Hi, I'd like us to add a wooden toy bulldozer to the range. It's for parents and grandparents buying a gift for a small child, and some will end up on a desk. A child holds it by the cab, rolls it along, pushes beads or dry sand with the blade and lifts the blade with one finger. It should look like a tracked machine with no paint at all. Count on 10,000 a year at a mid-range price.

It has to fit our stock gift box, 110 x 75 x 60 mm inside, with the blade down, and weigh under 100 g. The blade's lower edge should come within 2 mm of the floor and cover the tracks to within 2 mm each side. I want at least 45 degrees of lift for less than 1 N at the blade's edge, and it should drop back when let go there. It mustn't rock on a flat floor, and it has to keep rolling through heated winters and damp summers. Expect 50 N from the hand on the cab and 10 N on the blade in play.

Under-threes will get hold of it, so anything they can grip has to bear a 90 N pull, and the wheels a 0.34 N m twist. Nothing that fits the 31.7 mm small-parts gauge may come off. We have the usual woodworking shop: saws, planers, routers, lathes, drilling, sanding and finishing. We can also buy timber, rod, metal fixings, turned parts and plastic mouldings from outside.

**Design reasoning**

**What the brief decides**

The hardest load is 90 N at the blade's lower edge, far below any hinge that clears the chassis. The wheels come next, because a loose one is a choking hazard. The box limits the width, and the 100 g limit sets the scale. This layout weighs 80 g at 91 mm long; scaled up to fill the 75 mm width it would weigh 80 × (75/68)³ = 107 g.

**Tracks, and where the arms go**

| Choice | Alternative | Why it loses |
|---|---|---|
| Six 24 mm wheels at 25.5 mm pitch, 1.5 mm apart | Wheels over 31.7 mm, too big for the gauge | Three 32 mm wheels a side with the same gaps take 99 mm; the blade adds about 16 mm, and 115 mm misses the box |
| Three wheels a side | Two large wheels a side | Fits, but looks like a cart |
| Arms between cab and wheels | Arms outside the tracks | 67.6 + 1.6 side play + two 8 mm arms = 85 mm, over the 75 mm box |
| Wheels glued to turning axles | Wheels loose on fixed axles | Each needs an outer cap, one more small part to hold at 90 N |

So the wheels can enter the gauge, and their glue joints carry the safety case. A 5.9 mm axle in a 13 mm wheel gives π × 5.9 × 13 = 241 mm² of glue. A 90 N pull puts 0.37 MPa on it. The twist makes 0.34 N m / 2.95 mm = 115 N, or 0.48 MPa. Wheel and axle grain both run along the axle, so the glue joins long grain to long grain.

**Rolling in damp and dry rooms**

The axles turn in 6.5 mm bores with 0.6 mm of play. Each wheel stands 0.8 mm off the chassis. If beech moves about 0.3% for each point of moisture, four points widen the 40 mm chassis by 0.5 mm, against 1.6 mm of total side play.

With all 50 N on one wheel and the axle pushed fully across, the lever from chassis to wheel middle is 8.1 mm. Bending is 50 × 8.1 / 20.2 mm³ = 20 MPa, well within maple's strength.

**A blade that doesn't split at its waist**

The blade is 68 mm wide and 39 mm high. Its 36 mm radius hollow rolls beads forward and leaves a 4.5 mm waist. Its grain runs across the toy, so a load at the foot bends it across the grain.

Arms joined only at the top would leave that waist alone. Just above it the wood is 4.8 mm thick and 24 mm from the load: 6 × 90 × 24 / (68 × 4.8²) = 8.3 MPa, more than the 7 MPa or so that beech bears that way.

Each arm therefore turns down into a 33 mm leg, glued to the blade's back past the waist. The leg has short grain of its own. Where it is about 10 mm deep, two legs alone would see 6 × 90 × 14 / (16 × 10.2²) = 4.5 MPa, slightly over what mahogany bears across the grain. Glued to the blade they share the bending; I estimate 2 MPa, to be tested. But the arms' grain runs lengthwise, so this glue face is end grain, which holds poorly. If it lets go, the legs must be made deeper. A haunch widens the root to about 14 mm.

Two 3 mm dowels join each leg to the blade, near the foot and near the crest, where the blade is thick enough to leave 2.1 mm of wood over the holes.

**Lifting, dropping and stopping**

The pivot dowel turns in the cab, 6 mm above the deck. The arms' tails are 5.5 mm in radius about it, so they clear the deck at every angle. Blade and arms weigh under 20 g, so lifting at the toe takes under 0.2 N. A stiff hinge would hold the blade up, but the brief wants it to fall.

Going down, the legs pass between the front wheels and meet the chassis' front. The chassis' bevelled front edge leaves room for the haunches. A push on the lower part of the blade presses the legs harder against this stop.

I considered an upper stop on the arms' tails. With 90 N at the toe, 51 mm from the pivot, a stop at 5.5 mm would take 90 × 51 / 5.5 = 830 N. With no stop at all the blade would swing 176 degrees, down to the rear deck. Its back would pass 1.6 mm from the roof's rear corner and the arms would cross the window, so a finger there could be pinched.

Instead a 6 mm stop dowel joins the arms 16.9 mm ahead of the pivot. After 52 degrees it meets the cab's front, 14 mm above the pivot, when the arms have only reached the window's rim. The force there is 90 × 51 / 14 = 328 N. Shared by two arms, it bends the dowel by 164 × 5.5 / 20.2 = 45 MPa, under half of what maple bears.

The cab's grain stands upright for this stop. If the post before the window took the whole 14 mm lever at its narrowest, it would see 6 × 328 × 14 / (22 × 8.25²) = 18 MPa, which mahogany bears along the grain but not across it. The cab's foot is then end grain, so its two dowels have to hold it: a straight pull of 90 N over 2 × π × 5.9 × 7 = 259 mm² of glue is 0.35 MPa. With the blade at its stop, 90 N at the toe also pries the cab up about its rear edge. The toe is 79 mm from that edge and the dowels only 8 mm, so they take 90 × 79 / 8 = 890 N, or 3.4 MPa. That is under half of what mahogany bears in shear along the grain, but it has to be tested.

**Two woods instead of paint**

Pale beech and dark mahogany separate chassis and blade from cab, arms and wheels.

| Piece | No. | Material | Process and what it asks |
|---|---|---|---|
| Chassis | 1 | Beech | Crosscut from planed strip, ends bevelled, jig-drilled; one section and stock drills |
| Cab | 1 | Mahogany | Bored and routed from the side, then jig-drilled below; one outline right through, grain upright |
| Wheel | 6 | Mahogany | Turned, drilled and parted from rod in one chucking, so that it runs true |
| Axle | 3 | Maple | Cut from 6 mm dowel rod; no shoulders |
| Arm | 2 | Mahogany | Routed from 8 mm board, then jig-drilled; inside corners at cutter radius |
| Pivot dowel | 1 | Beech | Cut from fluted rod |
| Stop dowel | 1 | Maple | Cut from the axles' rod, 39 mm long |
| Blade | 1 | Beech | Crosscut from strip, routed on both sides; flat back |
| Cab dowel | 2 | Beech | Cut from 6 mm rod, 20 mm long |
| Blade dowel | 4 | Beech | Cut from 3 mm rod, 12 mm long |

No mould is needed. Whether our lathes and routers keep up with 10,000 a year, which means 60,000 wheels, has to be worked out from cycle times. Dowel rod is bought in. Pieces are tumbled smooth; the visible wood is varnished, while glue faces and dowels stay bare.

**Putting it together**

1. Glue two dowels into the deck and the cab over them.
2. Glue the pivot and stop dowels into one arm, pass the pivot dowel through the cab and glue on the other arm, before the wheels bar the way.
3. Glue the dowelled blade to the legs while the arms' glue is wet; its dowels set the arms' spacing.
4. Glue one wheel on each axle, pass it through, and glue the second against shims. Pull the shims and check that it spins.

**Check against the brief**

| Target | Verdict |
|---|---|
| Box 110 x 75 x 60 mm | Met: 91 x 68 x 52 mm, blade down; up to 69.2 mm across wheels at opposite ends of their play |
| Under 100 g | Met: 80 g |
| Edge within 2 mm of floor | Met: 0.2 mm at the heel and about 0.8 mm at the toe; the heel touches once the bores settle |
| Blade covers tracks within 2 mm | Met: 0.2 mm over each side when centred; 1.1 mm short with all side play against it |
| 45 degrees, under 1 N, drops back | Met: 52 degrees, under 0.2 N; falls back from the stop, as it would from anywhere below about 110 degrees |
| No rocking | To be tested; bores are drilled in one clamping |
| Rolls in damp and dry | To be tested, also with dry sand, which can enter the bores; side play exceeds the estimated swelling |
| 50 N on cab, 10 N on blade | Met by calculation: 20 MPa in the worst axle, where maple bears about 100; 1.5 MPa across the grain of the cab's roof, where mahogany bears about 4; 10 N at the blade's edge puts under 1 MPa on its waist, where beech bears about 7, even without the legs |
| 90 N pull, 0.34 N m twist | To be tested; wheel glue under 0.5 MPa, cab dowels' glue up to 3.4 MPa |
| No small part comes off | To be tested; rests on the glue |
| Mid-range price | Not costed |

The stop keeps the blade off the roof and the arms off the window, but it doesn't end all pinching. With the blade down, 7.4 mm lies between the stop dowel and the cab's front. This closes as the blade rises, and a push at the toe presses about 3.6 times as hard there. A small fingertip can get in, so the gap still has to be judged for under-threes before release. If it fails, the stop dowel must move or the gap be guarded.

Weak spots that remain:

- The heel rests on the floor and will wear.
- The legs have short grain and rely on their full glue face; this stays open until the 90 N test.
- The cab has short grain over and under its window. A 90 N pull on the middle of the 4.25 mm roof bends it by about 6 × 90 × 15.5 / 8 / (22 × 4.25²) = 2.6 MPa, to be tested.
- The blade's hollow is routed piece by piece, which is slow.

design.py (build123d, millimetres) builds the pieces and their assembly, and ends with product, the parts list, where each made piece names the folder of its shop programs. Its other words: bodies: what moves as one, the first standing still; joins: how the copies of a body hold; joints: a tree, each at 0 in the pose drawn; holds_by: the pair that keeps a setting, or hand, or load; stops: copies that meet at the end of a range; rolls: how it runs on the floor; order: each copy with the way it comes from, and how far; show: about six seconds of the product at work; along: threaded on before the wire is fixed; carries: the load of its use; yearly: how many are made in a year; spec: the ratings, loads, sizes and flows of such a product.

FILE: design.py
"""Wooden toy bulldozer. It drives toward -y, and its axles lie along x."""
from math import cos, radians, sin, tan

from build123d import *


EDGE_R = 1  # routed and planed edges
EASED_R = 0.5  # wheel rims, arms and chassis ends

GLUE_PLAY = 0.1  # dowel rod comes sanded under its nominal size, which leaves the glue line
DOWEL_HOLE = 6  # glued seat for 6 mm dowel rod
DOWEL_D = DOWEL_HOLE - GLUE_PLAY
RUNNING_BORE = 6.5  # axles and pivot dowel turn in through bores
FLUTES, FLUTE_R = 16, 0.25  # glue grooves along the pivot dowel

WHEEL_D, WHEEL_W = 24, 13  # three a side
WHEEL_GAP = 0.8  # to the chassis
AXLE_PITCH = 25.5

CHASSIS_W = 40  # as wide as the arms with their side play, so that they fall between the front wheels
CHASSIS_L, CHASSIS_H = 64, 20
DECK_REAR_Y = 28
DECK_FRONT_Y, END_SLOPE = -25, 30  # both ends of the deck are bevelled
DECK_Z = WHEEL_D + 1  # just above the wheels

CAB_L, CAB_W, CAB_H = 34, 22, 27  # the grain stands upright, along the window's posts
ROOF_L = 26
CAB_FRONT_Y = -17.5
WINDOW_D = 15.5
WINDOW_AT, PIVOT_AT = (16, 15), (6.5, 6)  # behind the cab's front, above the deck

PIN_L, PIN_PITCH, PIN_Y = 20, 10, 8.5  # two dowels between deck and cab
PIN_IN_DECK, PIN_IN_CAB = 13, 8  # depths of their holes

ARM_H, ARM_T = 11, 8
ARM_GAP = 0.5  # to the cab's side
ARM_KNEE = 23  # from the pivot to the 45 degree bevel
ARM_REACH = 30  # from the pivot to the blade's back
LEG_TOP, LEG_FOOT = 1.5, -31.5  # heights from the pivot: the arm turns down and backs the blade's waist
HAUNCH_W, HAUNCH_H = 5, 11  # widens the leg's root, where the grain runs across it
INSIDE_R, LEG_HEEL_R = 6, 3  # the arm's inside corners and the leg's free corner

BLADE_W, BLADE_H = 68, 39
HEEL_DROP = 33  # from the pivot, along the blade's back
FOOT_T = 10
WAIST_T = 4.5
HOLLOW_R, WAIST_Z = 36, 20.5
CREST_FRONT_R, CREST_BACK_R = 4.5, 2

PEG_HOLE, PEG_L = 3, 12  # two dowels of 3 mm rod between each leg and the blade
PEG_D = PEG_HOLE - GLUE_PLAY
PEGS = ((5, 5), (31, 3.5))  # height above the heel and depth in the blade
PEG_ROOM = 0.5  # for spare glue in the leg

REST_ANGLE = 4  # rise of the arms with the blade down, its heel just off the floor
LIFT = 52  # from there until the stop dowel between the arms meets the cab's front

AXLE_YS = (-AXLE_PITCH, 0, AXLE_PITCH)
AXLE_Z = WHEEL_D / 2
AXLE_L = CHASSIS_W + 2 * (WHEEL_GAP + WHEEL_W)
WHEEL_X = (AXLE_L - WHEEL_W) / 2
PIN_XS = (-PIN_PITCH / 2, PIN_PITCH / 2)
PIVOT = (0, CAB_FRONT_Y + PIVOT_AT[0], DECK_Z + PIVOT_AT[1])
PIVOT_L = CAB_W + 2 * (ARM_GAP + ARM_T)
ARM_XS = (-(PIVOT_L - ARM_T) / 2, (PIVOT_L - ARM_T) / 2)
REST = radians(REST_ANGLE)
STOP_REACH = (PIVOT_AT[0] + DOWEL_D / 2) / cos(REST + radians(LIFT))  # from the pivot to the stop dowel
FRONT_BEVEL, REAR_BEVEL = CHASSIS_L / 2 + DECK_FRONT_Y, CHASSIS_L / 2 - DECK_REAR_Y
NOSE_REACH = PIVOT[1] + CHASSIS_L / 2  # from the pivot to the chassis' front, which is the legs' stop
LEG_HOLES = [(z - HEEL_DROP, PEG_L - depth + PEG_ROOM) for z, depth in PEGS]  # height from the pivot, depth
ARMS_AT = Location(PIVOT, (-REST_ANGLE, 0, 0))
BLADE_AT = ARMS_AT * Location((0, -ARM_REACH, -HEEL_DROP))


def make_chassis():
    """Origin: on the deck, over the middle of the middle axle."""
    end, slope = CHASSIS_L / 2, tan(radians(END_SLOPE))
    with BuildPart() as chassis:
        with BuildSketch(Plane.YZ):
            Polygon((-end, -CHASSIS_H), (end, -CHASSIS_H), (end, -REAR_BEVEL / slope), (DECK_REAR_Y, 0),
                    (DECK_FRONT_Y, 0), (-end, -FRONT_BEVEL / slope), align=None)
        extrude(amount=CHASSIS_W / 2, both=True)
        fillet(chassis.edges().filter_by(Axis.Y), EDGE_R)
        front_to_rear = chassis.faces().sort_by(Axis.Y)
        fillet((front_to_rear[:2] + front_to_rear[-2:]).edges(), EASED_R)
        with Locations(Plane.YZ), Locations([(y, AXLE_Z - DECK_Z) for y in AXLE_YS]):
            Hole(RUNNING_BORE / 2)
        with Locations([(x, PIN_Y) for x in PIN_XS]):
            Hole(DOWEL_HOLE / 2, PIN_IN_DECK)
    return chassis.part


def make_cab():
    """Origin: the middle of the lower front edge."""
    with BuildPart() as cab:
        with BuildSketch(Plane.YZ) as side:
            Polygon((0, 0), (CAB_L, 0), (ROOF_L, CAB_H), (0, CAB_H), align=None)
            fillet(side.vertices().group_by(Axis.Y)[-1], EDGE_R)
        extrude(amount=CAB_W / 2, both=True)
        base = cab.faces().sort_by(Axis.Z)[0]
        fillet(cab.faces().filter_by(Axis.X).edges() - base.edges(), EDGE_R)
        with Locations(Plane.YZ), Locations(WINDOW_AT):
            Hole(WINDOW_D / 2)
        with Locations(Plane.YZ), Locations(PIVOT_AT):
            Hole(RUNNING_BORE / 2)
        with Locations([(x, PIN_Y - CAB_FRONT_Y) for x in PIN_XS]):
            Hole(DOWEL_HOLE / 2, PIN_IN_CAB)
    return cab.part


def make_wheel():
    """Origin: the centre; axis z."""
    with BuildPart() as wheel:
        Cylinder(WHEEL_D / 2, WHEEL_W)
        fillet(wheel.edges().filter_by(GeomType.CIRCLE), EASED_R)
        Hole(DOWEL_HOLE / 2)
    return wheel.part


def make_arm():
    """Origin: the middle of the pivot hole. At rest the underside is level and the leg's back is upright."""
    tail_r = ARM_H / 2
    bevel_foot = (-ARM_KNEE - (tail_r - LEG_TOP), LEG_TOP)
    leg_heel = (-NOSE_REACH / cos(REST) - LEG_FOOT * tan(REST), LEG_FOOT)
    underside = ((-NOSE_REACH, -tail_r - HAUNCH_H), (HAUNCH_W - NOSE_REACH, -tail_r), (0, -tail_r))
    *haunch, tail_bottom = (Vector(point).rotate(Axis.Z, REST_ANGLE) for point in underside)
    with BuildPart() as arm:
        with BuildSketch(Plane.YZ):
            with BuildLine():
                Polyline((0, tail_r), (-ARM_KNEE, tail_r), bevel_foot, (-ARM_REACH, LEG_TOP), (-ARM_REACH, LEG_FOOT),
                         leg_heel, *haunch, tail_bottom)
                ThreePointArc(tail_bottom, (tail_r, 0), (0, tail_r))
            make_face()
            fillet([vertices().sort_by_distance(corner)[0] for corner in (bevel_foot, *haunch)], INSIDE_R)
            fillet(vertices().sort_by_distance(leg_heel)[0], LEG_HEEL_R)
        extrude(amount=ARM_T / 2, both=True)
        glue_face = arm.faces().sort_by(Axis.Y)[0]
        fillet(arm.faces().filter_by(Axis.X).edges() - glue_face.edges(), EASED_R)
        with Locations(Plane.YZ), Locations((0, 0), (-STOP_REACH, 0)):
            Hole(DOWEL_HOLE / 2)
        for z, depth in LEG_HOLES:
            with Locations(Plane.XZ.offset(ARM_REACH)), Locations((0, z)):
                Hole(PEG_HOLE / 2, depth)
    return arm.part


def make_blade():
    """Origin: the middle of the heel, where the back meets the foot."""
    with BuildPart() as blade:
        with BuildSketch(Plane.YZ) as side:
            Rectangle(FOOT_T, BLADE_H, align=(Align.MAX, Align.MIN))
            with Locations((-WAIST_T - HOLLOW_R, WAIST_Z)):
                Circle(HOLLOW_R, mode=Mode.SUBTRACT)
            fillet(side.vertices().sort_by(Axis.Y)[:3], EDGE_R)  # heel and toe
            fillet(side.vertices().group_by(Axis.Y)[-1].sort_by(Axis.X)[0], CREST_FRONT_R)
            fillet(side.vertices().group_by(Axis.Y)[-1].sort_by(Axis.X)[-1], CREST_BACK_R)
        extrude(amount=BLADE_W / 2, both=True)
        fillet(blade.faces().filter_by(Axis.X).edges(), EDGE_R)
        for z, depth in PEGS:
            with Locations(Plane.XZ), Locations([(x, z) for x in ARM_XS]):
                Hole(PEG_HOLE / 2, depth)
    return blade.part


def dowel(d, length):
    """Origin: the centre; axis z."""
    with BuildPart() as rod:
        Cylinder(d / 2, length)
    return rod.part


def make_axle():
    return dowel(DOWEL_D, AXLE_L)


def make_pivot_dowel():
    """Origin: the centre; axis z."""
    with BuildPart() as rod:
        Cylinder(DOWEL_D / 2, PIVOT_L)
        with PolarLocations(DOWEL_D / 2, FLUTES):
            Hole(FLUTE_R)
    return rod.part


def make_stop_dowel():
    return dowel(DOWEL_D, PIVOT_L)


def make_cab_dowel():
    return dowel(DOWEL_D, PIN_L)


def make_blade_dowel():
    return dowel(PEG_D, PEG_L)


if __name__ == "__main__":
    wheel, axle, arm, pin, peg = make_wheel(), make_axle(), make_arm(), make_cab_dowel(), make_blade_dowel()
    across, lengthwise = (0, 90, 0), (90, 0, 0)
    assembly = Compound(children=[
        Location((0, 0, DECK_Z)) * make_chassis(),  # Chassis-1
        *[Location((x, PIN_Y, DECK_Z - PIN_IN_DECK + PIN_L / 2)) * pin for x in PIN_XS],  # Cab dowel
        Location((0, CAB_FRONT_Y, DECK_Z)) * make_cab(),  # Cab-1
        *[Location((0, y, AXLE_Z), across) * axle for y in AXLE_YS],  # Axle
        *[Location((x, y, AXLE_Z), across) * wheel for y in AXLE_YS for x in (-WHEEL_X, WHEEL_X)],  # Wheel
        Location(PIVOT, across) * make_pivot_dowel(),  # Pivot dowel-1
        ARMS_AT * Location((0, -STOP_REACH, 0), across) * make_stop_dowel(),  # Stop dowel-1
        *[ARMS_AT * Location((x, 0, 0)) * arm for x in ARM_XS],  # Arm
        BLADE_AT * make_blade(),  # Blade-1
        *[BLADE_AT * Location((x, PEG_L / 2 - depth, z), lengthwise) * peg for x in ARM_XS for z, depth in PEGS],  # Blade dowel
    ])

WHEELSETS = {
    "front wheels": ["Axle-1", "Wheel-1", "Wheel-2"],
    "middle wheels": ["Axle-2", "Wheel-3", "Wheel-4"],
    "rear wheels": ["Axle-3", "Wheel-5", "Wheel-6"],
}
ARM_OF_PEG = {"Blade dowel-1": "Arm-1", "Blade dowel-2": "Arm-1", "Blade dowel-3": "Arm-2", "Blade dowel-4": "Arm-2"}
TOE = tuple((BLADE_AT * Location((0, -FOOT_T, EDGE_R))).position)

product = {
    "name": "Wooden toy bulldozer",
    "yearly": 10000,
    "pieces": {
        "Chassis": {"folder": "chassis", "material": "beech", "finish": "beech"},
        "Cab": {"folder": "cab", "material": "mahogany", "finish": "mahogany"},
        "Cab dowel": {"folder": "cab_dowel", "material": "beech", "finish": "beech"},
        "Wheel": {"folder": "wheel", "material": "mahogany", "finish": "mahogany"},
        "Axle": {"folder": "axle", "material": "maple", "finish": "maple"},
        "Pivot dowel": {"folder": "pivot_dowel", "material": "beech", "finish": "beech"},
        "Stop dowel": {"folder": "stop_dowel", "material": "maple", "finish": "maple"},
        "Arm": {"folder": "arm", "material": "mahogany", "finish": "mahogany"},
        "Blade": {"folder": "blade", "material": "beech", "finish": "beech"},
        "Blade dowel": {"folder": "blade_dowel", "material": "beech", "finish": "beech"},
    },
    "bodies": {
        "frame": ["Chassis-1", "Cab-1", "Cab dowel-1", "Cab dowel-2"],
        "blade": ["Blade-1", "Arm-1", "Arm-2", "Pivot dowel-1", "Stop dowel-1", *ARM_OF_PEG],
        **WHEELSETS,
    },
    "joins": [
        ["Cab-1", "Chassis-1", "glue"],
        *[[pin, block, "glue"] for pin in ("Cab dowel-1", "Cab dowel-2") for block in ("Chassis-1", "Cab-1")],
        *[[wheel, axle, "glue"] for axle, *wheels in WHEELSETS.values() for wheel in wheels],
        *[[arm, other, "glue"] for arm in ("Arm-1", "Arm-2") for other in ("Pivot dowel-1", "Stop dowel-1", "Blade-1")],
        *[[peg, other, "glue"] for peg, arm in ARM_OF_PEG.items() for other in (arm, "Blade-1")],
    ],
    "joints": [  # the dowels are drawn centred; in use they bear on one side of their bores
        {"name": "lift", "type": "hinge", "on": "frame", "moves": "blade", "at": PIVOT, "axis": [-1, 0, 0],
         "range": [0, LIFT], "holds_by": "hand"},
        *[{"name": name, "type": "hinge", "on": "frame", "moves": name, "at": [0, y, AXLE_Z], "axis": [1, 0, 0]}
          for name, y in zip(WHEELSETS, AXLE_YS)],
    ],
    "stops": [{"joint": "lift", "at": end, "between": [piece, block]}
              for end, piece, block in ((0, "Arm-1", "Chassis-1"), (0, "Arm-2", "Chassis-1"),
                                        (LIFT, "Stop dowel-1", "Cab-1"))],
    "rolls": {"along": [0, -1, 0], "wheels": [[name, near] for name, (axle, near, far) in WHEELSETS.items()]},
    "order": [  # the blade's dowels space the arms; the far wheels are glued against shims, which are then pulled out
        {"put": ["Chassis-1"]},
        {"put": ["Cab dowel-1", "Cab dowel-2"], "from": [0, 0, 1], "travel": PIN_L},
        {"put": ["Cab-1"], "from": [0, 0, 1], "travel": PIN_L},
        {"group": "near arm", "steps": [{"put": ["Pivot dowel-1"]},
                                        {"put": ["Arm-1"], "from": [-1, 0, 0], "travel": 2 * ARM_T},
                                        {"put": ["Stop dowel-1"], "from": [1, 0, 0], "travel": PIVOT_L}]},
        {"put": ["@near arm"], "from": [-1, 0, 0], "travel": AXLE_L},
        {"put": ["Arm-2"], "from": [1, 0, 0], "travel": PIVOT_L},
        {"group": "dowelled blade", "steps": [{"put": ["Blade-1"]},
                                              {"put": [*ARM_OF_PEG], "from": [0, cos(REST), -sin(REST)], "travel": PEG_L}]},
        {"put": ["@dowelled blade"], "from": [0, -cos(REST), sin(REST)], "travel": PEG_L},
        *[step for name, (axle, near, far) in WHEELSETS.items() for step in (
            {"group": name, "steps": [{"put": [axle]}, {"put": [near], "from": [-1, 0, 0], "travel": 2 * WHEEL_W}]},
            {"put": ["@" + name], "from": [-1, 0, 0], "travel": AXLE_L},
            {"put": [far], "from": [1, 0, 0], "travel": 2 * WHEEL_W})],
    ],
    "show": [
        {"move": {"roll": 60}, "seconds": 1.8},
        {"move": {"lift": 50}, "seconds": 1.2},
        {"move": {"roll": 0}, "seconds": 1.8},
        {"move": {"lift": 0}, "seconds": 1.2},
    ],
    "carries": [{"on": ["Cab-1"], "newtons": 50}],
    "spec": {
        "size": [91, 68, 52],
        "grams": 80,
        "work": [{"drive": "lift", "by": "finger", "out": "lift", "travel": 45}],  # at least
        "loads": [  # the pull and twist that graspable parts of a toy must bear, at the toe and against the stops too
            {"on": "Wheel-1", "newtons": 90, "way": [-1, 0, 0]},
            {"on": "Blade-1", "newtons": 90, "way": [0, -1, 0]},
            {"on": "Cab-1", "newtons": 90, "way": [0, 0, 1]},
            {"joint": "front wheels", "newton_metres": 0.34},
            *[{"on": "Blade-1", "newtons": 90, "way": [0, way, 0], "at": TOE} for way in (1, -1)],
            {"joint": "lift", "newtons": 90},
        ],
    },
}
